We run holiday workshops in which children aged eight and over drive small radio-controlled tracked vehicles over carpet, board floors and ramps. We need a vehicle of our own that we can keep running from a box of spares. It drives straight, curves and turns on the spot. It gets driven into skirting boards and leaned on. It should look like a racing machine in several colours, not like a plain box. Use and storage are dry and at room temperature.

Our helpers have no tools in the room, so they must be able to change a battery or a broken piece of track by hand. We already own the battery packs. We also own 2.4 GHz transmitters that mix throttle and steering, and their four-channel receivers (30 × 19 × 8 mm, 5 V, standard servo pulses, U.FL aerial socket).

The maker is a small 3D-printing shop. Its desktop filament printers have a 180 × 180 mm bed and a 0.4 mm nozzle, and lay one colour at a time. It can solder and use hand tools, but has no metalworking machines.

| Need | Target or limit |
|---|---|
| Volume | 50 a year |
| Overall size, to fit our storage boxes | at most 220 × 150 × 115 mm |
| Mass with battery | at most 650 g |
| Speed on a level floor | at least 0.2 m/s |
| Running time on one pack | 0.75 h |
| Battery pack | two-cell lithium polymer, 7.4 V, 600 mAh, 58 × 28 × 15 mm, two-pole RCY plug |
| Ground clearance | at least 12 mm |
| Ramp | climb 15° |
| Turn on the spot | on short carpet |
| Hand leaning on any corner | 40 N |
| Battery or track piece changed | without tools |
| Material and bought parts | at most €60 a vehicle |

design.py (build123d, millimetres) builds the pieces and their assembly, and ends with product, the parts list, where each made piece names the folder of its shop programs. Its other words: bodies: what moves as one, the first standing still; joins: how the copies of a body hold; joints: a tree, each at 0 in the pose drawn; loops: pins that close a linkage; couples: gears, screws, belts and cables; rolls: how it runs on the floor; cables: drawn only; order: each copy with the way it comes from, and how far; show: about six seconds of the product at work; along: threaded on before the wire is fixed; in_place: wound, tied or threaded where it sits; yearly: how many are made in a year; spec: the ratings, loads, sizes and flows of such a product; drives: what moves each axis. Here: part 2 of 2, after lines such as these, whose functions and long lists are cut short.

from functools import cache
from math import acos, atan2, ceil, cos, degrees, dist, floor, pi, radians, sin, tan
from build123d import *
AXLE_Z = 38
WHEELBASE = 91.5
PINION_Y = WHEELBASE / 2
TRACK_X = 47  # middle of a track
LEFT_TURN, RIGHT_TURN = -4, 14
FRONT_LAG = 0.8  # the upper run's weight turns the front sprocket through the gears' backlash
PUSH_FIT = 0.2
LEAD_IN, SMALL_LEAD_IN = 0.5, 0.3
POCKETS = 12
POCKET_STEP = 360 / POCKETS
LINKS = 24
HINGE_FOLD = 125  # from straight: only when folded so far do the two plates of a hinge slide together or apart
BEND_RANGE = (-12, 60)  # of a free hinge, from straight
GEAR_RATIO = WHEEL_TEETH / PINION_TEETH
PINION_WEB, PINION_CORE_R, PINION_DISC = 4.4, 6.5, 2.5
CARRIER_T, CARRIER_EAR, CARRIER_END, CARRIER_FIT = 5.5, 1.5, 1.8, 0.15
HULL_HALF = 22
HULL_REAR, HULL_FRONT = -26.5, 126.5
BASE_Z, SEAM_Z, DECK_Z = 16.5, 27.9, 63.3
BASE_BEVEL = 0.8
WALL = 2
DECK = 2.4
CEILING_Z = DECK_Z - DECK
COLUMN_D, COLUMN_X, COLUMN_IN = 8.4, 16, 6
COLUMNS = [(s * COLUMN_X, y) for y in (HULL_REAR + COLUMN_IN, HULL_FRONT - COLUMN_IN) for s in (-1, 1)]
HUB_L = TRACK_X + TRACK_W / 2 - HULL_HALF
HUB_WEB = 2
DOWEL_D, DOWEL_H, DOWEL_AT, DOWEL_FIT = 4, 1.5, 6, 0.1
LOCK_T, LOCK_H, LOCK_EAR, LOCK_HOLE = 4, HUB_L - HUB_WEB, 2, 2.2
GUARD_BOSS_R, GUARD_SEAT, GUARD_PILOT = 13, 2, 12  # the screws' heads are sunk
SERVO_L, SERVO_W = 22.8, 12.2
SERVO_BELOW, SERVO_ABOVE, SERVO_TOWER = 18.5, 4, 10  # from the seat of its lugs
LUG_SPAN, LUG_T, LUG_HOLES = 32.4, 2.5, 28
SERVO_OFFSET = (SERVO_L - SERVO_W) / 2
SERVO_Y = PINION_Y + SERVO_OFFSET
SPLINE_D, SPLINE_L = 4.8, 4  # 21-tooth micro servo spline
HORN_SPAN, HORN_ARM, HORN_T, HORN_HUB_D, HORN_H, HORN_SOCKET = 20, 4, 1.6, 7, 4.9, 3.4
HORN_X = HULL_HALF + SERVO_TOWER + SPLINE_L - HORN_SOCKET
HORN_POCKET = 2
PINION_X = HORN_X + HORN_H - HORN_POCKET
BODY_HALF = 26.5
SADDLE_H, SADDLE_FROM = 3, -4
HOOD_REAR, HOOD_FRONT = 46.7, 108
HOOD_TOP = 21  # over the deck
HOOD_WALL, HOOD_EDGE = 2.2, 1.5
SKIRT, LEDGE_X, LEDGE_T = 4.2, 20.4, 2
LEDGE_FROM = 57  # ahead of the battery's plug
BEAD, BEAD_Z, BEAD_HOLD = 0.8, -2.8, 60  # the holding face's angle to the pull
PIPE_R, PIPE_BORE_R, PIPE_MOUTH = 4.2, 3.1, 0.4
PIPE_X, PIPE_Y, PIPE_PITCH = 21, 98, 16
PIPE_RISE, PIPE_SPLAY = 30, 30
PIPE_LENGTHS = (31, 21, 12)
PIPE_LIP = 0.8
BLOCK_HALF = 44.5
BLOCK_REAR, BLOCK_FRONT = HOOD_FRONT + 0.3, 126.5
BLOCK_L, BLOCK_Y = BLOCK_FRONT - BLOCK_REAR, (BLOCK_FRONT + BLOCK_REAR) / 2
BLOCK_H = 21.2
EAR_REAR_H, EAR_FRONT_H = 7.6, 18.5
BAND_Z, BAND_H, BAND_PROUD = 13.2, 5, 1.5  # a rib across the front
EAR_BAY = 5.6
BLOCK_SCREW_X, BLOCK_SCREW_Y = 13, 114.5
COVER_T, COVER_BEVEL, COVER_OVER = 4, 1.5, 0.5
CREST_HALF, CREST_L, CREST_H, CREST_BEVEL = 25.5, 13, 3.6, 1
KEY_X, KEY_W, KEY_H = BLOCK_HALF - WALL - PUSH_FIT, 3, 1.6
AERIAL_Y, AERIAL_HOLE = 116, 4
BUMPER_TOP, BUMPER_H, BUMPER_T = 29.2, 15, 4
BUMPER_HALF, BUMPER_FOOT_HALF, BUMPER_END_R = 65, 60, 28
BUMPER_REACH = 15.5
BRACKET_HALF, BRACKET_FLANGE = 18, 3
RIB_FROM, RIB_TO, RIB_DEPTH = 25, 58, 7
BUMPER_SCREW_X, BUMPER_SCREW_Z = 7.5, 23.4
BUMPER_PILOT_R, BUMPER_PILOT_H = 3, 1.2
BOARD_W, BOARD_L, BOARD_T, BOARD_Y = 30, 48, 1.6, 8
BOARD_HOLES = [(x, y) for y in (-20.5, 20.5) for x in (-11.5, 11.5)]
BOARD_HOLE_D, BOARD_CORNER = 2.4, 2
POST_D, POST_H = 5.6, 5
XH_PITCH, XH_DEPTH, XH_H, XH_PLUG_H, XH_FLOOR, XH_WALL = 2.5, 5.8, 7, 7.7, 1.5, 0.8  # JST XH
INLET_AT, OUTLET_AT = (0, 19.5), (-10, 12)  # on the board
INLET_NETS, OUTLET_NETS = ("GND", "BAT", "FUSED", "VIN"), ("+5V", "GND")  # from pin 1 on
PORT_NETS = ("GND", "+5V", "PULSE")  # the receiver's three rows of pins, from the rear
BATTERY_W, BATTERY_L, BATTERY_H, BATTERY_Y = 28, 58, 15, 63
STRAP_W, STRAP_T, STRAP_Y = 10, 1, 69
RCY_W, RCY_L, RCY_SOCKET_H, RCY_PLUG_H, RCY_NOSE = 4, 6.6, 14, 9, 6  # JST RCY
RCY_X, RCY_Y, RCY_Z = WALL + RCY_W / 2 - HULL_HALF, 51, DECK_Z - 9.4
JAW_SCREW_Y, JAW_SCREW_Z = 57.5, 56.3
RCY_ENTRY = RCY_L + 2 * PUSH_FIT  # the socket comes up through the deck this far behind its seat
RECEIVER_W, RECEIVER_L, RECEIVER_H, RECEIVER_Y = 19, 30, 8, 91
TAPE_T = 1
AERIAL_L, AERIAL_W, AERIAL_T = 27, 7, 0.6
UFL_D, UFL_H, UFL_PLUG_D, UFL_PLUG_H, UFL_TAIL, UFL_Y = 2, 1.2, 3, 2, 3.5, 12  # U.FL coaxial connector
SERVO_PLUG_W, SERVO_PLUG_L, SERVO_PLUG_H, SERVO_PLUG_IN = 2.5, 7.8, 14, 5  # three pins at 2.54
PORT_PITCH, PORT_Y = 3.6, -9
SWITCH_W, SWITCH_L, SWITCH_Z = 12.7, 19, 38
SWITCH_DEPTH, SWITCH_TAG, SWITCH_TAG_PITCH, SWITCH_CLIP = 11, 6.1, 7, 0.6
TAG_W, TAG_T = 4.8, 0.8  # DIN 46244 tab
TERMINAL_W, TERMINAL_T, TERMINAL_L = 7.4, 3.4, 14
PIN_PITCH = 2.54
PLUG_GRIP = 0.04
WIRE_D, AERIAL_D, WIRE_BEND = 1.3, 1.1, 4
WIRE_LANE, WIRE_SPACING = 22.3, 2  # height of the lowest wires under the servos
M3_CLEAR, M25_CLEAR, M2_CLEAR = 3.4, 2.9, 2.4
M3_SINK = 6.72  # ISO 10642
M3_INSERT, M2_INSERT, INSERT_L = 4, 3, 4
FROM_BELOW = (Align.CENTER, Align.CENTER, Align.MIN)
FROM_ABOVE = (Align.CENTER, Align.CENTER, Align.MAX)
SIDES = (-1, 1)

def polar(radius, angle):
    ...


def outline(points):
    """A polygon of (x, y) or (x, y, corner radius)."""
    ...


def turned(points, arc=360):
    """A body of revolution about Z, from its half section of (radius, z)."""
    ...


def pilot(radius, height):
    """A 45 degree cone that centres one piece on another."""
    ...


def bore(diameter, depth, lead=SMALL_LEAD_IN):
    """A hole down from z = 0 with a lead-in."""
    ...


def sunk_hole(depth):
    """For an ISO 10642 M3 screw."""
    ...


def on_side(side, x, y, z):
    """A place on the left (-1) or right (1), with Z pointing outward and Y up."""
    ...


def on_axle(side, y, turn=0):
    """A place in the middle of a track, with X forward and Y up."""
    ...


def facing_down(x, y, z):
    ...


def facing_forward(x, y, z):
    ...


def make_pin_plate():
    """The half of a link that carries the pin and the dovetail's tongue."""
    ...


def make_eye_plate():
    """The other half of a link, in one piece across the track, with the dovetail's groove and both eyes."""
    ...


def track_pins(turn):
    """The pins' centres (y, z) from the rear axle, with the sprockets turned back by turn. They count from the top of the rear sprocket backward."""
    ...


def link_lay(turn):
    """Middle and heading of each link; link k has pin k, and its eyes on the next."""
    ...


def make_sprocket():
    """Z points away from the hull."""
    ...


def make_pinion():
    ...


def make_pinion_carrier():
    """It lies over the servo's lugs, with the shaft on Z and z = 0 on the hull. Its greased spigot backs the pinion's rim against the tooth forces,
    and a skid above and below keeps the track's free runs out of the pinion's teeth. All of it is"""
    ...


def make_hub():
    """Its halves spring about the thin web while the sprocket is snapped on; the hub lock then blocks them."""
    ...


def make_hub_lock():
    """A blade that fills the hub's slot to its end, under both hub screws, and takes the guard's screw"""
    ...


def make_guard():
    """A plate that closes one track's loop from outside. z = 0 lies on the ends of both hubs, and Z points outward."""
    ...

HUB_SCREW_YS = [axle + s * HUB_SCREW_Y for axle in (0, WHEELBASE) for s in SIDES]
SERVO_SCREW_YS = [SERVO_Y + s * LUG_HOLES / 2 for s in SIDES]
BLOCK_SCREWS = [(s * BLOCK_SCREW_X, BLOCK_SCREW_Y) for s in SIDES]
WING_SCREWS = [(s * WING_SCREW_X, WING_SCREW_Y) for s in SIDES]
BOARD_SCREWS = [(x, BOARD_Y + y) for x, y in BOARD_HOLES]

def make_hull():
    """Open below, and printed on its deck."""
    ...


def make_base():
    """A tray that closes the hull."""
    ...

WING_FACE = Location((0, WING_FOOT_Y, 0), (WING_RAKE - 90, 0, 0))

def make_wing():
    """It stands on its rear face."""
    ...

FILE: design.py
def make_hood():
    """A channel over the battery with three pipes a side. Its origin lies on the deck, over the rear axle."""
    inner_x, skirt_x = BODY_HALF - HOOD_WALL, HULL_HALF + PUSH_FIT
    roof_z = HOOD_TOP - HOOD_WALL
    level, up = polar(1, PIPE_RISE)
    back, out = polar(level, PIPE_SPLAY)
    pipes = [(Plane((PIPE_X, PIPE_Y - k * PIPE_PITCH, HOOD_TOP), z_dir=(out, -back, up)), length) for k, length in enumerate(PIPE_LENGTHS)]
    with BuildPart() as hood:
        # pipes, cut off inside the roof's thickness
        for foot, length in pipes:
            with Locations(foot):
                add(turned([(0, -3 * PIPE_R), (PIPE_R, -3 * PIPE_R), (PIPE_R, length, 0.3), (0, length)]))
        split(bisect_by=Plane.XY.offset(HOOD_TOP - HOOD_WALL / 4))
        # the channel
        section = outline([(0, roof_z), (inner_x, roof_z), (inner_x, LEDGE_T), (LEDGE_X, LEDGE_T), (LEDGE_X, 0), (skirt_x, 0),
                           (skirt_x, BEAD_Z + 0.3 + (BEAD + PUSH_FIT) / tan(radians(BEAD_HOLD))),
                           (HULL_HALF - BEAD, BEAD_Z + 0.3), (HULL_HALF - BEAD, BEAD_Z), (skirt_x, -SKIRT), (BODY_HALF, -SKIRT),
                           (BODY_HALF, HOOD_TOP, HOOD_EDGE), (0, HOOD_TOP)])
        extrude(Plane.XZ.offset(-HOOD_FRONT) * section, HOOD_FRONT - HOOD_REAR)
        # the ledge is left out beside the battery's plug
        with Locations((skirt_x, HOOD_REAR, 0)):
            Box(skirt_x - LEDGE_X, LEDGE_FROM - HOOD_REAR, LEDGE_T, align=(Align.MAX, Align.MIN, Align.MIN), mode=Mode.SUBTRACT)
        # bores, which also air the battery
        for foot, length in pipes:
            with Locations(foot.offset(length)):
                add(bore(2 * PIPE_BORE_R, length + 2.5 * PIPE_R, PIPE_MOUTH), mode=Mode.SUBTRACT)
            # each leaves the roof with a blunt edge
            with BuildSketch(Plane(foot.offset((PIPE_LIP - HOOD_WALL) / up).origin)):
                Ellipse(PIPE_BORE_R / up + PUSH_FIT, PIPE_BORE_R + PUSH_FIT, rotation=PIPE_SPLAY - 90)
            extrude(amount=-PIPE_LIP, mode=Mode.SUBTRACT)
        mirror(about=Plane.YZ)
    return hood.part


def make_front_block():
    """A box for the aerial, with an ear over each track. Its origin lies on the deck, over the rear axle."""
    with BuildPart() as block:
        with BuildSketch(Plane.YZ):
            Polygon((BLOCK_REAR, BLOCK_H - EAR_REAR_H), (BLOCK_FRONT, BLOCK_H - EAR_FRONT_H), (BLOCK_FRONT, BLOCK_H), (BLOCK_REAR, BLOCK_H), align=None)
            with Locations((BLOCK_FRONT, BAND_Z)):
                Trapezoid(BAND_H, BAND_PROUD, 45, rotation=-90, align=(Align.CENTER, Align.MIN))
        extrude(amount=BLOCK_HALF, both=True)
        # foot, which straddles the hull
        with Locations((0, BLOCK_Y, -SADDLE_H)):
            Box(2 * BODY_HALF, BLOCK_L, BLOCK_H + SADDLE_H, align=FROM_BELOW)
        saddle_x = HULL_HALF + PUSH_FIT
        half = [(saddle_x, 0), (saddle_x, LEAD_IN - SADDLE_H), (saddle_x + LEAD_IN, -SADDLE_H)]
        extrude(Plane.XZ.offset(-BLOCK_FRONT) * outline(half + [(-x, z) for x, z in reversed(half)]), BLOCK_L, mode=Mode.SUBTRACT)
        # a bay in each ear, and a well for the aerial
        with Locations(*[(s * (BLOCK_HALF + BODY_HALF - WALL) / 2, BLOCK_Y, BLOCK_H) for s in SIDES]):
            Box(BLOCK_HALF - BODY_HALF - WALL, BLOCK_L - 2 * WALL, EAR_BAY, align=FROM_ABOVE, mode=Mode.SUBTRACT)
        with Locations((0, BLOCK_Y, 0)):
            Box(2 * (HULL_HALF - WALL), BLOCK_L - 2 * WALL, BLOCK_H, align=FROM_BELOW, mode=Mode.SUBTRACT)
        # columns for the two screws, on the rear wall
        with Locations(*BLOCK_SCREWS):
            Cylinder(COLUMN_D / 2, BLOCK_H, align=FROM_BELOW)
            Box(COLUMN_D, BLOCK_SCREW_Y - BLOCK_REAR, BLOCK_H, align=(Align.CENTER, Align.MAX, Align.MIN))
            Hole(M3_CLEAR / 2)
    return block.part


def make_front_cover():
    """Its origin lies in its underside, over the rear axle."""
    with BuildPart() as cover:
        with Locations((0, BLOCK_REAR)):
            Box(2 * (BLOCK_HALF + COVER_OVER), BLOCK_L + COVER_OVER, COVER_T, align=(Align.CENTER, Align.MIN, Align.MIN))
        chamfer(cover.faces().sort_by(Axis.Z)[-1].edges(), COVER_BEVEL)
        with Locations((0, BLOCK_REAR)):
            Box(2 * CREST_HALF, CREST_L, COVER_T + CREST_H, align=(Align.CENTER, Align.MIN, Align.MIN))
        chamfer(cover.faces().sort_by(Axis.Z)[-1].edges(), CREST_BEVEL)
        # keys that drop into the block
        near, far = BLOCK_REAR + WALL + PUSH_FIT, BLOCK_FRONT - WALL - PUSH_FIT
        with BuildSketch(*[Plane.YZ.offset(s * (KEY_X - KEY_W / 2)) for s in SIDES]):
            Polygon((near, 0), (near + KEY_H, -KEY_H), (far - KEY_H, -KEY_H), (far, 0), align=None)
        extrude(amount=KEY_W / 2, both=True)
        # screw holes
        with Locations(*[(x, y, COVER_T + CREST_H) for x, y in BLOCK_SCREWS]):
            add(sunk_hole(COVER_T + CREST_H), mode=Mode.SUBTRACT)
    return cover.part


def make_bumper():
    """A blade across both tracks on a central bracket. Its origin lies on the base's front face, level with the blade's top."""
    screw_z = BUMPER_SCREW_Z - BUMPER_TOP
    with BuildPart() as bumper:
        with BuildSketch(Plane.XZ.offset(-BUMPER_REACH)):
            with BuildLine():
                Polyline((BUMPER_HALF, 0), (0, 0), (0, -BUMPER_H), (BUMPER_FOOT_HALF, -BUMPER_H))
                RadiusArc((BUMPER_HALF, 0), (BUMPER_FOOT_HALF, -BUMPER_H), BUMPER_END_R)
            make_face()
            mirror(about=Plane.YZ)
        extrude(amount=BUMPER_T, dir=(0, -1, 0))
        # bracket, with a tapering rib behind each end of the blade
        back = BUMPER_REACH - BUMPER_T
        with BuildSketch():
            Polygon((0, 0), (BRACKET_HALF, 0), (RIB_FROM, back - RIB_DEPTH), (RIB_TO, back), (0, back), align=None)
            mirror(about=Plane.YZ)
        extrude(amount=BASE_Z + BASE_BEVEL - BUMPER_TOP)
        with Locations(Location((0, 0, screw_z), (90, 0, 0))):
            add(pilot(BUMPER_PILOT_R, BUMPER_PILOT_H))
        with Locations(*[facing_forward(s * BUMPER_SCREW_X, BUMPER_REACH, screw_z) for s in SIDES]):
            CounterBoreHole(M3_CLEAR / 2, 3.1, BUMPER_REACH - BRACKET_FLANGE)
    return bumper.part


# ---------------------------------------------------------------- electrics

def make_power_board():
    with BuildPart() as board:
        with BuildSketch():
            RectangleRounded(BOARD_W, BOARD_L, BOARD_CORNER)
            with Locations(*BOARD_HOLES):
                Circle(BOARD_HOLE_D / 2, mode=Mode.SUBTRACT)
        extrude(amount=BOARD_T)
    return board.part


def make_servo_case():
    """The shaft stands on Z; z = 0 is the seat of the lugs."""
    with BuildPart() as case:
        with Locations((SERVO_OFFSET, 0, -SERVO_BELOW)):
            Box(SERVO_L, SERVO_W, SERVO_BELOW + SERVO_ABOVE, align=FROM_BELOW)
        fillet(case.edges().filter_by(Axis.Z), 1)
        with BuildSketch():
            with Locations((SERVO_OFFSET, 0)):
                RectangleRounded(LUG_SPAN, SERVO_W, 1)
                with GridLocations(LUG_HOLES, 0, 2, 1):
                    Circle(M2_CLEAR / 2, mode=Mode.SUBTRACT)
        extrude(amount=LUG_T)
        with BuildSketch():
            Circle(SERVO_W / 2 - 0.1)
            with Locations((SERVO_W / 2, 0)):
                Circle(SERVO_W / 4)
        extrude(amount=SERVO_TOWER)
        with Locations((0, 0, SERVO_TOWER)):
            Hole(SPLINE_D / 2 + 0.05, SERVO_TOWER - SERVO_ABOVE)
    return case.part


def make_servo_output():
    with BuildPart() as output:
        with Locations((0, 0, SERVO_TOWER + SPLINE_L)):
            Cylinder(SPLINE_D / 2, SERVO_TOWER + SPLINE_L - SERVO_ABOVE - 0.05, align=FROM_ABOVE)
            chamfer(output.edges().sort_by(Axis.Z)[-1], SMALL_LEAD_IN)
            Hole(1.25, 5)
    return output.part


def make_servo_horn():
    with BuildPart() as horn:
        Cylinder(HORN_HUB_D / 2, HORN_H, align=FROM_BELOW)
        with BuildSketch(Plane.XY.offset(HORN_H)):
            for angle in (0, 90):
                SlotOverall(HORN_SPAN, HORN_ARM, rotation=angle)
        extrude(amount=-HORN_T)
        with Locations(facing_down(0, 0, 0)):
            add(bore(SPLINE_D - PLUG_GRIP, HORN_SOCKET), mode=Mode.SUBTRACT)
        Hole(M25_CLEAR / 2)
    return horn.part


def make_battery():
    with BuildPart() as battery:
        Box(BATTERY_W, BATTERY_L, BATTERY_H, align=FROM_BELOW)
        fillet(battery.edges(), 2)
    return battery.part


def make_battery_strap():
    """A loop round the battery and the deck; z = 0 is the deck."""
    with BuildPart() as strap:
        with BuildSketch(Plane.XZ):
            for grow, mode in ((STRAP_T, Mode.ADD), (0, Mode.SUBTRACT)):
                x, low, high = BATTERY_W / 2 + grow, -DECK - grow, BATTERY_H + grow
                add(outline([(-x, low, 0.3 + grow), (x, low, 0.3 + grow), (x, high, 2 + grow), (-x, high, 2 + grow)]), mode=mode)
        extrude(amount=STRAP_W / 2, both=True)
    return strap.part


def make_battery_socket():
    with BuildPart() as socket:
        Box(RCY_W, RCY_L, RCY_SOCKET_H, align=FROM_BELOW)
        with Locations((0, 0, RCY_SOCKET_H)):
            Box(RCY_W - 1.2, RCY_L - 1.2, RCY_NOSE, align=FROM_ABOVE, mode=Mode.SUBTRACT)
    return socket.part


def make_battery_plug():
    with BuildPart() as plug:
        Box(RCY_W, RCY_L, RCY_PLUG_H, align=FROM_BELOW)
        chamfer(plug.edges().filter_by(Axis.Z), 0.5)
        Box(RCY_W - 1.2 + PLUG_GRIP, RCY_L - 1.2 + PLUG_GRIP, RCY_NOSE, align=FROM_ABOVE)
    return plug.part


def xh_size(poles):
    return (poles - 1) * XH_PITCH + 4.9


def xh_socket(poles):
    """JST XH header with its key slot."""
    with BuildPart() as socket:
        Box(xh_size(poles), XH_DEPTH, XH_H, align=FROM_BELOW)
        with Locations((0, 0, XH_FLOOR)):
            Box(xh_size(poles) - 2 * XH_WALL, XH_DEPTH - 2 * XH_WALL, XH_H, align=FROM_BELOW, mode=Mode.SUBTRACT)
            with Locations((0, XH_DEPTH / 2)):
                Box(1.6, 2 * XH_WALL, XH_H, align=FROM_BELOW, mode=Mode.SUBTRACT)
    return socket.part


def xh_plug(poles):
    """JST XH housing with its key."""
    with BuildPart() as plug:
        Box(xh_size(poles) - 2 * XH_WALL + PLUG_GRIP, XH_DEPTH - 2 * XH_WALL + PLUG_GRIP, XH_PLUG_H, align=FROM_BELOW)
        with Locations((0, XH_DEPTH / 2 - XH_WALL)):
            Box(1.4, 1.4, XH_H, align=FROM_BELOW)
    return plug.part


def make_inlet_socket():
    return xh_socket(4)


def make_inlet_plug():
    return xh_plug(4)


def make_outlet_socket():
    return xh_socket(2)


def make_outlet_plug():
    return xh_plug(2)


PORTS = [((k - 2) * PORT_PITCH, PORT_Y) for k in range(5)]  # four channels and the supply


def make_receiver():
    with BuildPart() as receiver:
        Box(RECEIVER_W, RECEIVER_L, RECEIVER_H, align=FROM_BELOW)
        fillet(receiver.edges().filter_by(Axis.Z), 1.5)
        with Locations(*[(x, y, RECEIVER_H) for x, y in PORTS]):
            Box(SERVO_PLUG_W, SERVO_PLUG_L, SERVO_PLUG_IN, align=FROM_ABOVE, mode=Mode.SUBTRACT)
        with Locations((0, UFL_Y, RECEIVER_H)):
            Cylinder(UFL_D / 2, UFL_H, align=FROM_BELOW)
    return receiver.part


def make_aerial_plug():
    with BuildPart() as plug:
        Cylinder(UFL_PLUG_D / 2, UFL_PLUG_H, align=FROM_BELOW)
        with Locations((0, 0, UFL_PLUG_H)):
            Box(AERIAL_D + 0.5, UFL_TAIL, AERIAL_D + 0.5, align=(Align.CENTER, Align.MIN, Align.MAX))
        Hole((UFL_D - PLUG_GRIP) / 2, UFL_H)
    return plug.part


def make_aerial():
    with BuildPart() as aerial:
        with BuildSketch():
            RectangleRounded(AERIAL_L, AERIAL_W, 1)
        extrude(amount=-AERIAL_T)
    return aerial.part


def make_foam_tape():
    with BuildPart() as tape:
        Box(RECEIVER_W - 2, RECEIVER_L - 4, TAPE_T, align=FROM_BELOW)
    return tape.part


def make_servo_plug():
    with BuildPart() as plug:
        Box(SERVO_PLUG_W + PLUG_GRIP, SERVO_PLUG_L + PLUG_GRIP, SERVO_PLUG_H, align=FROM_BELOW)
        chamfer(plug.edges().filter_by(Axis.Z).group_by(Axis.X)[0], 0.6)
    return plug.part


def make_main_switch():
    """Rocker switch for a 19 x 13 cut-out; the panel's face is z = 0."""
    with BuildPart() as switch:
        Box(SWITCH_L, SWITCH_W, SWITCH_DEPTH, align=FROM_ABOVE)
        Box(21, 15, 2, align=FROM_BELOW)
        with BuildSketch(Plane.XZ):
            Polygon((-8.3, 2), (8.3, 2), (8.3, 5.1), (0, 3.1), (-8.3, 2.1), align=None)
        extrude(amount=5, both=True)
        # a clip at each end
        for side in SIDES:
            clip = outline([(side * SWITCH_L / 2, -WALL), (side * (SWITCH_L / 2 + SWITCH_CLIP), -WALL), (side * SWITCH_L / 2, -WALL - 5)])
            extrude(Plane.XZ * clip, 2, both=True)
        with Locations((0, 0, -SWITCH_DEPTH)), GridLocations(SWITCH_TAG_PITCH, 0, 2, 1):
            Box(TAG_T, TAG_W, SWITCH_TAG, align=FROM_ABOVE)
    return switch.part


def make_switch_terminal():
    """Brass push-on receptacle, with its mouth at z = 0."""
    with BuildPart() as terminal:
        Box(TERMINAL_T, TERMINAL_W, TERMINAL_L, align=FROM_ABOVE)
        fillet(terminal.edges().filter_by(Axis.Z), 1)
        Box(TAG_T - PLUG_GRIP, TAG_W - PLUG_GRIP, SWITCH_TAG, align=FROM_ABOVE, mode=Mode.SUBTRACT)
    return terminal.part


# ---------------------------------------------------------------- standard parts

def pan_screw(d, length, head_d, head_h, point=0.0):
    """ISO 7045, or with a point a screw for plastics."""
    tip = [(d / 10, -length), (d / 2, point - length)] if point else [(d / 2 - 0.3, -length), (d / 2, 0.3 - length)]
    with BuildPart() as screw:
        add(turned([(0, -length), *tip, (d / 2, 0), (head_d / 2, 0), (head_d / 2, head_h, head_h / 2), (0, head_h)]))
        with BuildSketch(Plane.XY.offset(head_h)):
            for angle in (0, 90):
                Rectangle(head_d / 2, d / 4, rotation=angle)
        extrude(amount=-head_h * 0.6, mode=Mode.SUBTRACT)
    return screw.part


def socket_screw(section, top, key):
    with BuildPart() as screw:
        add(turned(section))
        with BuildSketch(Plane.XY.offset(top)):
            RegularPolygon(key / 2, 6, major_radius=False)
        extrude(amount=-key * 0.6, mode=Mode.SUBTRACT)
    return screw.part


def sunk_screw(length):
    """ISO 10642 M3."""
    return socket_screw([(0, -length), (1.2, -length), (1.5, 0.3 - length), (1.5, 1.5 - M3_SINK / 2), (M3_SINK / 2, 0), (0, 0)], 0, 2)


def insert(d):
    with BuildPart() as bush:
        Cylinder((d + 1) / 2, INSERT_L, align=FROM_ABOVE)
        Hole(d / 2)
    return bush.part


def make_hub_screw():
    return socket_screw([(0, -8), (0.75, -8), (1, -7.75), (1, 0), (1.9, 0), (1.9, 2, 0.2), (0, 2)], 2, 1.5)


def make_base_screw():
    return sunk_screw(16)


def make_cover_screw():
    return sunk_screw(35)


def make_pinion_screw():
    return pan_screw(2.5, 10, 5, 2.1)


def make_servo_screw():
    return pan_screw(2.2, 13, 4.2, 1.8, 1.8)


def make_guard_screw():
    return pan_screw(2.2, 13, 4.2, 1.8, 1.8)


def make_clamp_screw():
    return pan_screw(2.2, 13, 4.2, 1.8, 1.8)


def make_board_screw():
    return pan_screw(2.2, 6.5, 4.2, 1.8, 1.8)


def make_body_screw():
    return pan_screw(2.9, 9.5, 5.5, 2.4, 2.3)


def make_hub_insert():
    return insert(2)


def make_hull_insert():
    return insert(3)


# ---------------------------------------------------------------- assembly

TURNS = {-1: LEFT_TURN, 1: RIGHT_TURN}
AXLES = [(side, y) for side in SIDES for y in (0, WHEELBASE)]
ON_DECK = Location((0, 0, DECK_Z))
BOARD_AT = facing_down(0, BOARD_Y, CEILING_Z - POST_H)
RECEIVER_AT = facing_down(0, RECEIVER_Y, CEILING_Z - TAPE_T)
AERIAL_AT = facing_forward(0, BLOCK_FRONT - WALL, DECK_Z + BLOCK_H / 2)
USED_PORTS = (PORTS[4], PORTS[0], PORTS[2])  # left servo, right servo, supply


def on_pinion(side, x):
    return on_side(side, x, PINION_Y, AXLE_Z) * Rot(0, 0, -side * (TURNS[side] + FRONT_LAG / 2) * GEAR_RATIO)


def on_servo(side):
    return on_side(side, HULL_HALF, PINION_Y, AXLE_Z) * Rot(0, 0, 90 - 90 * side)


if __name__ == "__main__":
    sprocket, hub, hub_lock = make_sprocket(), make_hub(), make_hub_lock()
    pinion, carrier, horn, terminal = make_pinion(), make_pinion_carrier(), make_servo_horn(), make_switch_terminal()
    servo_case, servo_output, servo_plug = make_servo_case(), make_servo_output(), make_servo_plug()
    hub_screw, base_screw, cover_screw, pinion_screw = make_hub_screw(), make_base_screw(), make_cover_screw(), make_pinion_screw()
    servo_screw, board_screw, body_screw = make_servo_screw(), make_board_screw(), make_body_screw()
    guard, guard_screw = make_guard(), make_guard_screw()
    hub_insert, hull_insert = make_hub_insert(), make_hull_insert()
    pin_plate, eye_plate = make_pin_plate(), make_eye_plate()
    link_places = [on_axle(s, 0) * Location(middle, heading) for s in SIDES for middle, heading in link_lay(TURNS[s])]
    assembly = Compound(children=[
        Location() * make_hull(),  # Hull-1
        Location() * make_base(),  # Base-1
        ON_DECK * WING_FACE * make_wing(),  # Wing-1
        ON_DECK * make_hood(),  # Hood-1
        ON_DECK * make_front_block(),  # Front block-1

        Location((0, 0, DECK_Z + BLOCK_H)) * make_front_cover(),  # Front cover-1
        Location((0, HULL_FRONT, BUMPER_TOP)) * make_bumper(),  # Bumper-1
        *[place * pin_plate for place in link_places],  # Track pin plate
        *[place * eye_plate for place in link_places],  # Track eye plate
        *[on_side(s, TRACK_X, y, AXLE_Z) * Rot(0, 0, s * (TURNS[s] + (FRONT_LAG if y else 0))) * sprocket for s, y in AXLES],  # Sprocket
        *[on_side(s, HULL_HALF, y, AXLE_Z) * hub for s, y in AXLES],  # Hub
        *[on_side(s, HULL_HALF + HUB_WEB, y, AXLE_Z) * hub_lock for s, y in AXLES],  # Hub lock
        *[on_side(s, HULL_HALF + HUB_L, PINION_Y, AXLE_Z) * guard for s in SIDES],  # Guard
        *[on_servo(s) * carrier for s in SIDES],  # Pinion carrier
        *[on_pinion(s, PINION_X) * pinion for s in SIDES],  # Pinion
        *[on_pinion(s, HORN_X) * horn for s in SIDES],  # Servo horn
        *[on_pinion(s, HULL_HALF) * servo_output for s in SIDES],  # Servo output
        *[on_servo(s) * servo_case for s in SIDES],  # Servo case
        BOARD_AT * make_power_board(),  # Power board-1
        BOARD_AT * Location((*INLET_AT, BOARD_T)) * make_inlet_socket(),  # Inlet socket-1
        BOARD_AT * Location((*INLET_AT, BOARD_T + XH_FLOOR)) * make_inlet_plug(),  # Inlet plug-1
        BOARD_AT * Location((*OUTLET_AT, BOARD_T)) * make_outlet_socket(),  # Outlet socket-1
        BOARD_AT * Location((*OUTLET_AT, BOARD_T + XH_FLOOR)) * make_outlet_plug(),  # Outlet plug-1
        facing_down(0, RECEIVER_Y, CEILING_Z) * make_foam_tape(),  # Foam tape-1
        RECEIVER_AT * make_receiver(),  # Receiver-1
        AERIAL_AT * make_aerial(),  # Aerial-1
        RECEIVER_AT * Location((0, UFL_Y, RECEIVER_H)) * make_aerial_plug(),  # Aerial plug-1
        *[RECEIVER_AT * Location((*port, RECEIVER_H - SERVO_PLUG_IN)) * servo_plug for port in USED_PORTS],  # Servo plug
        facing_forward(0, HULL_FRONT, SWITCH_Z) * make_main_switch(),  # Main switch-1
        *[facing_forward(s * SWITCH_TAG_PITCH / 2, HULL_FRONT - SWITCH_DEPTH, SWITCH_Z) * terminal for s in SIDES],  # Switch terminal
        Location((0, BATTERY_Y, DECK_Z)) * make_battery(),  # Battery-1
        Location((0, STRAP_Y, DECK_Z)) * make_battery_strap(),  # Battery strap-1
        Location((RCY_X, RCY_Y, RCY_Z)) * make_battery_socket(),  # Battery socket-1
        Location((RCY_X, RCY_Y, RCY_Z + RCY_SOCKET_H)) * make_battery_plug(),  # Battery plug-1
        *[on_side(s, HULL_HALF, y, AXLE_Z) * hub_insert for s in SIDES for y in HUB_SCREW_YS],  # Hub insert
        *[on_side(s, HULL_HALF + HUB_WEB + LOCK_EAR, y, AXLE_Z) * hub_screw for s in SIDES for y in HUB_SCREW_YS],  # Hub screw
        *[facing_down(x, y, SEAM_Z) * hull_insert for x, y in COLUMNS],  # Hull insert
        *[Location((x, y, DECK_Z)) * hull_insert for x, y in BLOCK_SCREWS],  # Hull insert
        *[facing_down(x, y, BASE_Z) * base_screw for x, y in COLUMNS],  # Base screw
        *[Location((x, y, DECK_Z + BLOCK_H + COVER_T + CREST_H)) * cover_screw for x, y in BLOCK_SCREWS],  # Cover screw
        *[facing_down(x, y, CEILING_Z) * body_screw for x, y in WING_SCREWS],  # Body screw
        *[facing_forward(s * BUMPER_SCREW_X, HULL_FRONT + BRACKET_FLANGE, BUMPER_SCREW_Z) * body_screw for s in SIDES],  # Body screw
        *[on_side(s, HULL_HALF + LUG_T + CARRIER_EAR, y, AXLE_Z) * servo_screw for s in SIDES for y in SERVO_SCREW_YS],  # Servo screw
        *[on_side(s, HULL_HALF + HUB_L + GUARD_SEAT, y, AXLE_Z) * guard_screw for s, y in AXLES],  # Guard screw
        on_side(-1, HULL_HALF, JAW_SCREW_Y, JAW_SCREW_Z) * make_clamp_screw(),  # Clamp screw-1
        *[facing_down(x, y, CEILING_Z - POST_H - BOARD_T) * board_screw for x, y in BOARD_SCREWS],  # Board screw
        *[on_pinion(s, PINION_X + HORN_POCKET + PINION_WEB) * pinion_screw for s in SIDES],  # Pinion screw
    ])


def copies(name, *numbers):
    return [f"{name}-{n}" for n in numbers]


def printed(folder, finish, material="PLA"):
    return {"folder": folder, "material": material, "finish": finish}


ORANGE, BEIGE, WHITE, GREY, BLACK, RED = (f"{c} plastic" for c in ("#ff7434", "#cdb088", "#f0eff2", "#c4c2c8", "#2c2b30", "#c41a28"))
SERVO = "continuous-rotation micro servo with metal gears, MG90S size, 5 V 0.8 A stalled, 0.18 N m, 110 rpm"
X_AXIS, UP, DOWN, FORWARD = [1, 0, 0], [0, 0, 1], [0, 0, -1], [0, 1, 0]
NAMES = {-1: "left", 1: "right"}


LINK_PIECES = ("Track pin plate", "Track eye plate")
SEATED_PIN = POCKETS // 2
CLOSING_PIN = SEATED_PIN + 4  # it lies in the lower run, clear of sprocket and skid
SHOW_TURN, SHOW_STEP = 180, 3


def link_number(side, k):
    return (side + 1) // 2 * LINKS + k % LINKS + 1


def link_body(side, k):
    return f"{NAMES[side]} link {k % LINKS + 1}"


def pin_place(side, k):
    y, z = track_pins(TURNS[side])[k % LINKS]
    return [side * TRACK_X, y, AXLE_Z + z]


def wrapped(angle):
    return (angle + 180) % 360 - 180


def bends(side, turn):
    """The angle of each hinge of a track from straight, and of the seated link in its pocket."""
    headings = [heading for _, heading in link_lay(turn)]
    hinges = {f"{NAMES[side]} hinge {k % LINKS + 1}": headings[k % LINKS] - headings[(k - 1) % LINKS] for k in range(SEATED_PIN, SEATED_PIN + LINKS - 1)}
    return {f"{NAMES[side]} pocket": headings[SEATED_PIN - 1] - turn, **hinges}


def track_joints(side):
    """One link lies in a pocket of the rear sprocket, and each of the others hangs on the one before it."""
    name, drawn = NAMES[side], bends(side, TURNS[side])
    joints = [{"name": f"{name} pocket", "on": f"{name} rear sprocket", "moves": link_body(side, SEATED_PIN - 1), "at": pin_place(side, SEATED_PIN), "range": [0, POCKET_STEP]}]
    for k in range(SEATED_PIN, SEATED_PIN + LINKS - 1):
        hinge = f"{name} hinge {k % LINKS + 1}"
        joints.append({"name": hinge, "on": link_body(side, k - 1), "moves": link_body(side, k), "at": pin_place(side, k),
                       "range": [round(end - wrapped(drawn[hinge]), 1) for end in BEND_RANGE]})
    return [{"type": "hinge", "axis": X_AXIS, "limp": True, **joint} for joint in joints]


def driven(forward):
    """Every joint's value when both tracks have been driven forward by so many degrees of their sprockets."""
    values = {"left track": -forward}
    for side in SIDES:
        drawn = bends(side, TURNS[side])
        values |= {joint: round(wrapped(angle - drawn[joint]), 3) for joint, angle in bends(side, TURNS[side] - forward).items()}
    return values


def side_fittings(side):
    """One side's servo slides up into its window, with its lead inside the hull; two screws hold it and the pinion's carrier."""
    n, out = (side + 3) // 2, [side, 0, 0]
    return [
        {"put": [f"Servo case-{n}", f"Servo output-{n}"], "from": DOWN, "travel": 25},
        {"put": [f"Pinion carrier-{n}"], "from": out, "travel": 20},
        {"put": copies("Servo screw", 2 * n - 1, 2 * n), "from": out, "travel": 45}]


def running_gear(side):
    """Horn and pinion go on first, in full view. Each sprocket is snapped onto its hub on the bench, slid into mesh and screwed to the hull."""
    n, out = (side + 3) // 2, [side, 0, 0]
    steps = [
        {"put": [f"Servo horn-{n}"], "from": out, "travel": 25},
        {"put": [f"Pinion-{n}"], "from": out, "travel": 25},
        # with a nylon patch on its thread
        {"put": [f"Pinion screw-{n}"], "from": out, "travel": 35}]
    # the second sprocket is meshed so that its pockets stand like the first one's
    for wheel, away in ((2 * n - 1, -1), (2 * n, 1)):
        steps += [
            {"group": f"wheel {wheel}", "steps": [
                {"put": [f"Hub-{wheel}"]},
                {"put": [f"Sprocket-{wheel}"], "from": out, "travel": 40},
                {"put": [f"Hub lock-{wheel}"], "from": out, "travel": 45}]},
            {"put": [f"@wheel {wheel}"], "path": [[side * (DOWEL_H + PUSH_FIT), 0, 0], [0, away * 4, 0], [side * 50, 0, 0]]},
            # with a nylon patch on their threads, through the hub's slot
            {"put": copies("Hub screw", 2 * wheel - 1, 2 * wheel), "from": out, "travel": 55}]
    return steps


def track(side):
    """Each hinge is slid together folded, and is captive once opened out. The hinges' dovetails are pushed together dry until they latch;
    the open chain is wound round the sprockets, and the last hinge closes it. Any hinge pushes out again in the lower run."""
    name, headings = NAMES[side], [heading for _, heading in link_lay(TURNS[side])]
    hinges = [{"group": f"{name} knuckle {k + 1}", "steps": [
        {"put": [f"Track pin plate-{link_number(side, k)}"]},
        {"put": [f"Track eye plate-{link_number(side, k - 1)}"], "from": [-1, 0, 0], "travel": 40,
         "turn": {"at": pin_place(side, k), "axis": X_AXIS, "angle": round(wrapped(headings[k] - headings[k - 1]) - HINGE_FOLD, 2)}}]} for k in range(LINKS)]
    pushes = [{"put": [f"@{name} knuckle {(CLOSING_PIN + k) % LINKS + 1}"], "from": [side, 0, 0], "travel": 40} for k in range(1, LINKS + 1)]
    return [*hinges, {"group": f"{name} chain", "steps": pushes[:-1]}, {"put": [f"@{name} chain"], "in_place": "wound"}, pushes[-1]]


def wire(colour, *corners, d=WIRE_D):
    """Straight runs with a round bend at each corner."""
    points = [Vector(corner) for corner in corners]
    ways = [(b - a).normalized() for a, b in zip(points, points[1:])]
    through = [(points[0], ways[0])]
    for corner, before, after in zip(points[1:], ways, ways[1:]):
        reach = WIRE_BEND * tan(radians(before.get_angle(after)) / 2)
        through += [(corner - before * reach, before), (corner + after * reach, after)]
    return {"d": d, "finish": f"{colour} plastic", "through": [["frame", list(point), list(way)] for point, way in through + [(points[-1], ways[-1])]]}


def xh_pin(at, nets, net):
    """Where a net's wire enters one of the board's plugs."""
    return tuple((BOARD_AT * Location((at[0] + (nets.index(net) - (len(nets) - 1) / 2) * XH_PITCH, at[1], BOARD_T + XH_FLOOR + XH_PLUG_H))).position)


def port_pin(port, net):
    """Where a net's wire enters one of the receiver's plugs."""
    return tuple((RECEIVER_AT * Location((port[0], port[1] + (PORT_NETS.index(net) - 1) * PIN_PITCH, RECEIVER_H - SERVO_PLUG_IN + SERVO_PLUG_H))).position)


def harness():
    loop = 2 * WIRE_BEND + 1
    battery_front, battery_z = BATTERY_Y + BATTERY_L / 2, DECK_Z + BATTERY_H / 2
    plug_top, servo_rear = RCY_Z + RCY_SOCKET_H + RCY_PLUG_H, SERVO_Y - SERVO_L / 2
    terminal_y = HULL_FRONT - SWITCH_DEPTH - TERMINAL_L
    wires = []
    for k, (colour, net) in enumerate((("red", "BAT"), ("black", "GND"))):
        inside, rcy_y = (1 - k) * WIRE_SPACING, RCY_Y + (k - 0.5) * PIN_PITCH
        # battery to its plug, between battery and hood
        x, y, arch_z = RCY_X + inside, battery_front + loop - 1 - inside, plug_top + WIRE_BEND + 0.1
        wires.append(wire(colour, (RCY_X, rcy_y, plug_top), (RCY_X, rcy_y, arch_z), (x, rcy_y + WIRE_BEND + 2, arch_z), (x, STRAP_Y + STRAP_W / 2, battery_z),
                          (x, y, battery_z), (-BATTERY_W / 5 - inside, y, battery_z), (-BATTERY_W / 5 - inside, battery_front, battery_z)))
        # battery socket to the board, over the servos
        x, y, z = xh_pin(INLET_AT, INLET_NETS, net)
        over, under = RCY_Z - WIRE_BEND - 1.7, z - WIRE_BEND - 2.2
        wires.append(wire(colour, (RCY_X, rcy_y, RCY_Z), (RCY_X, rcy_y, over), (x, rcy_y, over), (x, y + loop, over), (x, y + loop, under), (x, y, under), (x, y, z)))
    # board to the main switch and back, under the servos
    for side, net in ((1, "FUSED"), (-1, "VIN")):
        x, y, z = xh_pin(INLET_AT, INLET_NETS, net)
        rise_y, tag_x = terminal_y - loop, side * SWITCH_TAG_PITCH / 2
        wires.append(wire("red", (x, y, z), (x, y, WIRE_LANE), (x - WIRE_SPACING, rise_y, WIRE_LANE), (tag_x, rise_y, SWITCH_Z), (tag_x, terminal_y, SWITCH_Z)))
    # board to the receiver's supply port
    for colour, net, lane in (("red", "+5V", WIRE_LANE), ("black", "GND", WIRE_LANE + WIRE_SPACING)):
        start, end = xh_pin(OUTLET_AT, OUTLET_NETS, net), port_pin(USED_PORTS[2], net)
        wires.append(wire(colour, start, (*start[:2], lane), (*end[:2], lane), end))
    # each servo's three cores
    for port in USED_PORTS[:2]:
        for k, (colour, net) in enumerate((("brown", "GND"), ("red", "+5V"), ("orange", "PULSE"))):
            x, y, z = port_pin(port, net)
            out_z, back, lane = AXLE_Z + (k - 1) * WIRE_D, servo_rear - loop / 2 - k * WIRE_D, AXLE_Z - loop - 0.5 - k * WIRE_D
            wires.append(wire(colour, (x, servo_rear, out_z), (x, back, out_z), (x, back, lane), (x, y, lane), (x, y, z)))
    # the aerial's lead, from its plug up into the front block
    low, (_, y, z) = CEILING_Z - TAPE_T - RECEIVER_H - UFL_PLUG_H + (AERIAL_D + 0.5) / 2, AERIAL_AT.position
    return wires + [wire("grey", (0, RECEIVER_Y + UFL_Y + UFL_TAIL, low), (0, AERIAL_Y, low), (0, AERIAL_Y, z), (0, y - AERIAL_T, z), d=AERIAL_D)]


product = {
    "name": "Printed tracked RC vehicle",
    "yearly": 50,
    "pieces": {
        "Hull": printed("hull", ORANGE),
        "Base": printed("base", GREY),
        "Wing": printed("wing", BEIGE),
        "Hood": printed("hood", BEIGE),
        "Front block": printed("front_block", ORANGE),
        "Front cover": printed("front_cover", WHITE),
        "Bumper": printed("bumper", ORANGE),
        "Track pin plate": printed("pin_plate", BLACK),
        "Track eye plate": printed("eye_plate", BLACK),
        "Sprocket": printed("sprocket", WHITE),
        "Hub": printed("hub", ORANGE, "PETG"),
        "Hub lock": printed("hub_lock", ORANGE, "PETG"),
        "Guard": printed("guard", WHITE),
        "Pinion": printed("pinion", ORANGE, "PETG"),
        "Pinion carrier": printed("pinion_carrier", BLACK),
        "Power board": {"folder": "power_board", "material": "FR4", "finish": "green plastic"},
        "Servo case": {"bought": SERVO, "finish": "black plastic", "material": "ABS", "grams": 12.5},
        "Servo output": {"bought": SERVO, "finish": "brass", "material": "brass C360", "grams": 1,
                         "threads": [{"male": False, "d": 2.5, "pitch": 0.45, "from": [0, 0, SERVO_TOWER + SPLINE_L], "to": [0, 0, SERVO_TOWER + SPLINE_L - 5]}]},
        "Servo horn": {"bought": "cross horn for a 21-tooth micro servo spline", "finish": "white plastic", "material": "PA6", "grams": 0.4},
        "Battery": {"bought": "lithium polymer battery 2S 7.4 V 600 mAh 20C with protection circuit and thermistor", "finish": RED, "grams": 38},
        "Battery strap": {"bought": "hook-and-loop strap 10 x 130", "finish": "black fabric", "material": "fabric", "grams": 1},
        "Battery socket": {"bought": "JST RCY socket, 2 poles, 3 A", "finish": RED, "material": "PA6", "grams": 0.4},
        "Battery plug": {"bought": "JST RCY plug, 2 poles, 3 A", "finish": "#f0303c plastic", "material": "PA6", "grams": 0.4},
        "Inlet socket": {"bought": "JST XH socket B4B-XH-A, 3 A", "finish": "white plastic", "material": "PA6", "grams": 0.4},
        "Inlet plug": {"bought": "JST XH plug XHP-4, 3 A", "finish": "white plastic", "material": "PA6", "grams": 0.3},
        "Outlet socket": {"bought": "JST XH socket B2B-XH-A, 3 A", "finish": "white plastic", "material": "PA6", "grams": 0.2},
        "Outlet plug": {"bought": "JST XH plug XHP-2, 3 A", "finish": "white plastic", "material": "PA6", "grams": 0.2},
        "Receiver": {"bought": "RC receiver 2.4 GHz, 4 servo channels with failsafe, 5 V 30 mA", "finish": "dark grey plastic", "material": "ABS", "grams": 5},
        "Aerial": {"bought": "self-adhesive PCB antenna 2.4 GHz, 27 x 7, with coaxial lead", "finish": "black plastic", "material": "FR4", "grams": 0.4},
        "Aerial plug": {"bought": "U.FL plug", "finish": "brass", "material": "brass C260", "grams": 0.1},
        "Foam tape": {"bought": "double-sided foam tape 1 mm", "finish": "white foam", "material": "foam", "grams": 0.1},
        "Servo plug": {"bought": "JR servo plug, 3 poles at 2.54, 3 A", "finish": "black plastic", "material": "PA6", "grams": 0.4},
        "Main switch": {"bought": "SWITCH rocker", "finish": "black plastic"},
        "Switch terminal": {"bought": "sleeved brass push-on terminal for a 4.8 x 0.8 tab, 10 A", "finish": RED, "material": "brass C260", "grams": 0.6},
        "Hub insert": {"bought": "INSERT M2x4"},
        "Hull insert": {"bought": "INSERT M3x4"},
        "Hub screw": {"bought": "ISO4762 M2x8"},
        "Base screw": {"bought": "ISO10642 M3x16"},
        "Cover screw": {"bought": "ISO10642 M3x35"},
        "Pinion screw": {"bought": "ISO7045 M2.5x10"},
        "Servo screw": {"bought": "TAPPING 2.2x13"},
        "Guard screw": {"bought": "TAPPING 2.2x13"},
        "Clamp screw": {"bought": "TAPPING 2.2x13"},
        "Board screw": {"bought": "TAPPING 2.2x6.5"},
        "Body screw": {"bought": "TAPPING 2.9x9.5"},
    },
    "bodies": {
        "frame": ["Hull-1"],
        **{f"{NAMES[s]} pinion": [f"{p}-{n}" for p in ("Pinion", "Servo horn", "Servo output", "Pinion screw")] for n, s in enumerate(SIDES, 1)},
        **{f"{NAMES[s]} {'front' if y else 'rear'} sprocket": [f"Sprocket-{n}"] for n, (s, y) in enumerate(AXLES, 1)},
        **{link_body(s, k): [f"{p}-{link_number(s, k)}" for p in LINK_PIECES] for s in SIDES for k in range(LINKS)},
    },
    "joins": [
        # the inserts are melted in and hold by their knurls
        *[[c, "Hull-1", "press"] for c in copies("Hub insert", *range(1, 9)) + copies("Hull insert", *range(1, 7))],
        # the hood's beads are ramped both ways, so that it pulls off for the battery
        ["Hood-1", "Hull-1", "snap"],
        *[[f"Sprocket-{n}", f"Hub-{n}", "snap"] for n in (1, 2, 3, 4)],
        # the dovetail takes the track's pull; the latch in its middle keeps each hinge in line, and gives way to a thumb from either side
        *[[f"Track eye plate-{n}", f"Track pin plate-{n}", "snap"] for n in range(1, 2 * LINKS + 1)],
        ["Main switch-1", "Hull-1", "snap"],
        ["Battery socket-1", "Hull-1", "clamp"],
        *[[f"{p} socket-1", "Power board-1", "solder"] for p in ("Inlet", "Outlet")],
        # the strap closes by hook and loop
        ["Battery strap-1", "Battery-1", "tie"],
        # tape and aerial stick by their own adhesive
        ["Foam tape-1", "Hull-1", "glue"],
        ["Receiver-1", "Foam tape-1", "glue"],
        ["Aerial-1", "Front block-1", "glue"],
        # the plugs hold by their contacts and detents, and pull out by hand
        ["Battery plug-1", "Battery socket-1", "press"],
        *[[c, "Receiver-1", "press"] for c in [*copies("Servo plug", 1, 2, 3), "Aerial plug-1"]],
        *[[c, "Main switch-1", "press"] for c in copies("Switch terminal", 1, 2)],
        *[[f"{p} plug-1", f"{p} socket-1", "press"] for p in ("Inlet", "Outlet")],
        *[[f"Servo horn-{n}", f"Servo output-{n}", "press"] for n in (1, 2)],
    ],
    "joints": [
        *[{"name": f"{NAMES[s]} {joint}", "type": "hinge", "on": "frame", "moves": f"{NAMES[s]} {body}", "at": [s * TRACK_X, y, AXLE_Z], "axis": X_AXIS}
          for s in SIDES for joint, body, y in (("track", "rear sprocket", 0), ("servo", "pinion", PINION_Y), ("front", "front sprocket", WHEELBASE))],
        *track_joints(-1), *track_joints(1),
    ],
    "loops": [{"between": [link_body(s, SEATED_PIN - 2), link_body(s, SEATED_PIN - 1)], "at": pin_place(s, SEATED_PIN - 1), "axis": X_AXIS} for s in SIDES],
    "couples": [couple for n, name in enumerate(NAMES.values(), 1) for couple in (
        {"follows": f"{name} servo", "drive": f"{name} track", "ratio": -GEAR_RATIO, "between": [f"Pinion-{n}", f"Sprocket-{2 * n - 1}"]},
        {"follows": f"{name} front", "drive": f"{name} servo", "ratio": -1 / GEAR_RATIO, "between": [f"Sprocket-{2 * n}", f"Pinion-{n}"]})],
    # the sprockets roll on their tracks, not on the floor; each side is driven on its own, and opposed tracks turn the vehicle on the spot
    "rolls": {"along": FORWARD, "wheels": [["left track", "Sprocket-1"], ["right track", "Sprocket-3"]], "driven_by": "left track"},
    # each servo turns its pinion; these are its figures at the sprockets, after the gears
    "drives": [{"joint": f"{name} track", "by": [f"Servo case-{n}", f"Servo output-{n}"], "rated": 0.08, "peak": 0.24, "speed": 440} for n, name in enumerate(NAMES.values(), 1)],
    # 7.4 V, 3 A: battery (2S, with its own protection) - RCY plug - inlet pins 1 and 2 - 3 A fuse - pin 3 - main switch - pin 4.
    #   It feeds the 5 V regulator and the low-battery buzzer on the power board.
    # 5 V, 3 A: TPS5430 on the power board - outlet pin 1 - red wire - the receiver's middle row, its servo rail; back from the ground row - black wire - pin 2.
    # Left and right servo, 0.8 A each when stalled: driver in the case; supply and pulse from receiver channels 1 and 2, by three cores each.
    # The main switch cuts both drives; without a radio signal the receiver's failsafe stops them. There are no brakes, encoders or fans.
    "cables": harness(),
    "order": [
        {"put": ["Hull-1"]},
        {"put": copies("Hub insert", 1, 2, 3, 4), "from": [-1, 0, 0], "travel": 10},
        {"put": copies("Hub insert", 5, 6, 7, 8), "from": X_AXIS, "travel": 10},
        {"put": copies("Hull insert", 1, 2, 3, 4), "from": DOWN, "travel": 10},
        {"put": copies("Hull insert", 5, 6), "from": UP, "travel": 10},
        {"put": ["Wing-1"], "from": UP, "travel": 15},
        {"put": copies("Body screw", 1, 2), "from": DOWN, "travel": 50},
        # battery socket, inlet plug and switch terminals are one ready-made loom, which goes in from the open underside
        {"put": ["Battery socket-1"], "path": [[0, -RCY_ENTRY, 0], [0, 0, -20], [10, 0, 0], [0, 0, -25]]},
        {"put": ["Clamp screw-1"], "from": [-1, 0, 0], "travel": 20},
        {"put": ["Main switch-1"], "from": FORWARD, "travel": 25},
        {"group": "board", "steps": [{"put": ["Power board-1"]}, {"put": ["Inlet socket-1", "Outlet socket-1"], "from": DOWN, "travel": 10}]},
        {"put": ["@board"], "from": DOWN, "travel": 35},
        {"put": copies("Board screw", 1, 2, 3, 4), "from": DOWN, "travel": 40},
        {"put": ["Inlet plug-1", "Outlet plug-1"], "from": DOWN, "travel": 30},
        {"put": ["Foam tape-1"], "from": DOWN, "travel": 40},
        {"put": ["Receiver-1"], "from": DOWN, "travel": 40},
        {"put": copies("Switch terminal", 1, 2), "path": [[0, -SWITCH_TAG - 1, 0], [0, 0, -20]]},
        *side_fittings(-1), *side_fittings(1),
        {"put": copies("Servo plug", 1, 2, 3), "from": DOWN, "travel": 35},
        {"put": ["Battery-1"], "from": UP, "travel": 20},
        {"put": ["Battery strap-1"], "in_place": "threaded"},
        {"put": ["Front block-1"], "from": UP, "travel": 15},
        {"put": ["Aerial-1"], "from": UP, "travel": 20},
        # the aerial's plug goes down through the hole in the deck
        {"put": ["Aerial plug-1"], "path": [[0, 0, -5], [0, -10, 0], [0, 0, -25]]},
        {"put": ["Front cover-1"], "from": UP, "travel": 10},
        {"put": copies("Cover screw", 1, 2), "from": UP, "travel": 40},
        {"put": ["Base-1"], "from": DOWN, "travel": 15},
        {"put": copies("Base screw", 1, 2, 3, 4), "from": DOWN, "travel": 20},
        {"put": ["Bumper-1"], "from": FORWARD, "travel": 10},
        {"put": copies("Body screw", 3, 4), "from": FORWARD, "travel": 30},
        *running_gear(-1), *running_gear(1),
        *track(-1), *track(1),
        # the guards go on last; a hinge still pushes out beneath them
        *[step for n, s in enumerate(SIDES, 1) for step in (
            {"put": [f"Guard-{n}"], "from": [s, 0, 0], "travel": 15},
            {"put": copies("Guard screw", 2 * n - 1, 2 * n), "from": [s, 0, 0], "travel": 20})],
        {"put": ["Battery plug-1"], "from": UP, "travel": 15},
        {"put": ["Hood-1"], "from": UP, "travel": 30},
    ],
    "show": [{"move": driven(SHOW_TURN - abs(SHOW_TURN - k * SHOW_STEP)), "seconds": 3 * SHOW_STEP / SHOW_TURN, "steady": True} for k in range(1, round(2 * SHOW_TURN / SHOW_STEP) + 1)],
    "spec": {"grams": 620, "volts": 7.4, "run_hours": 0.75},
}
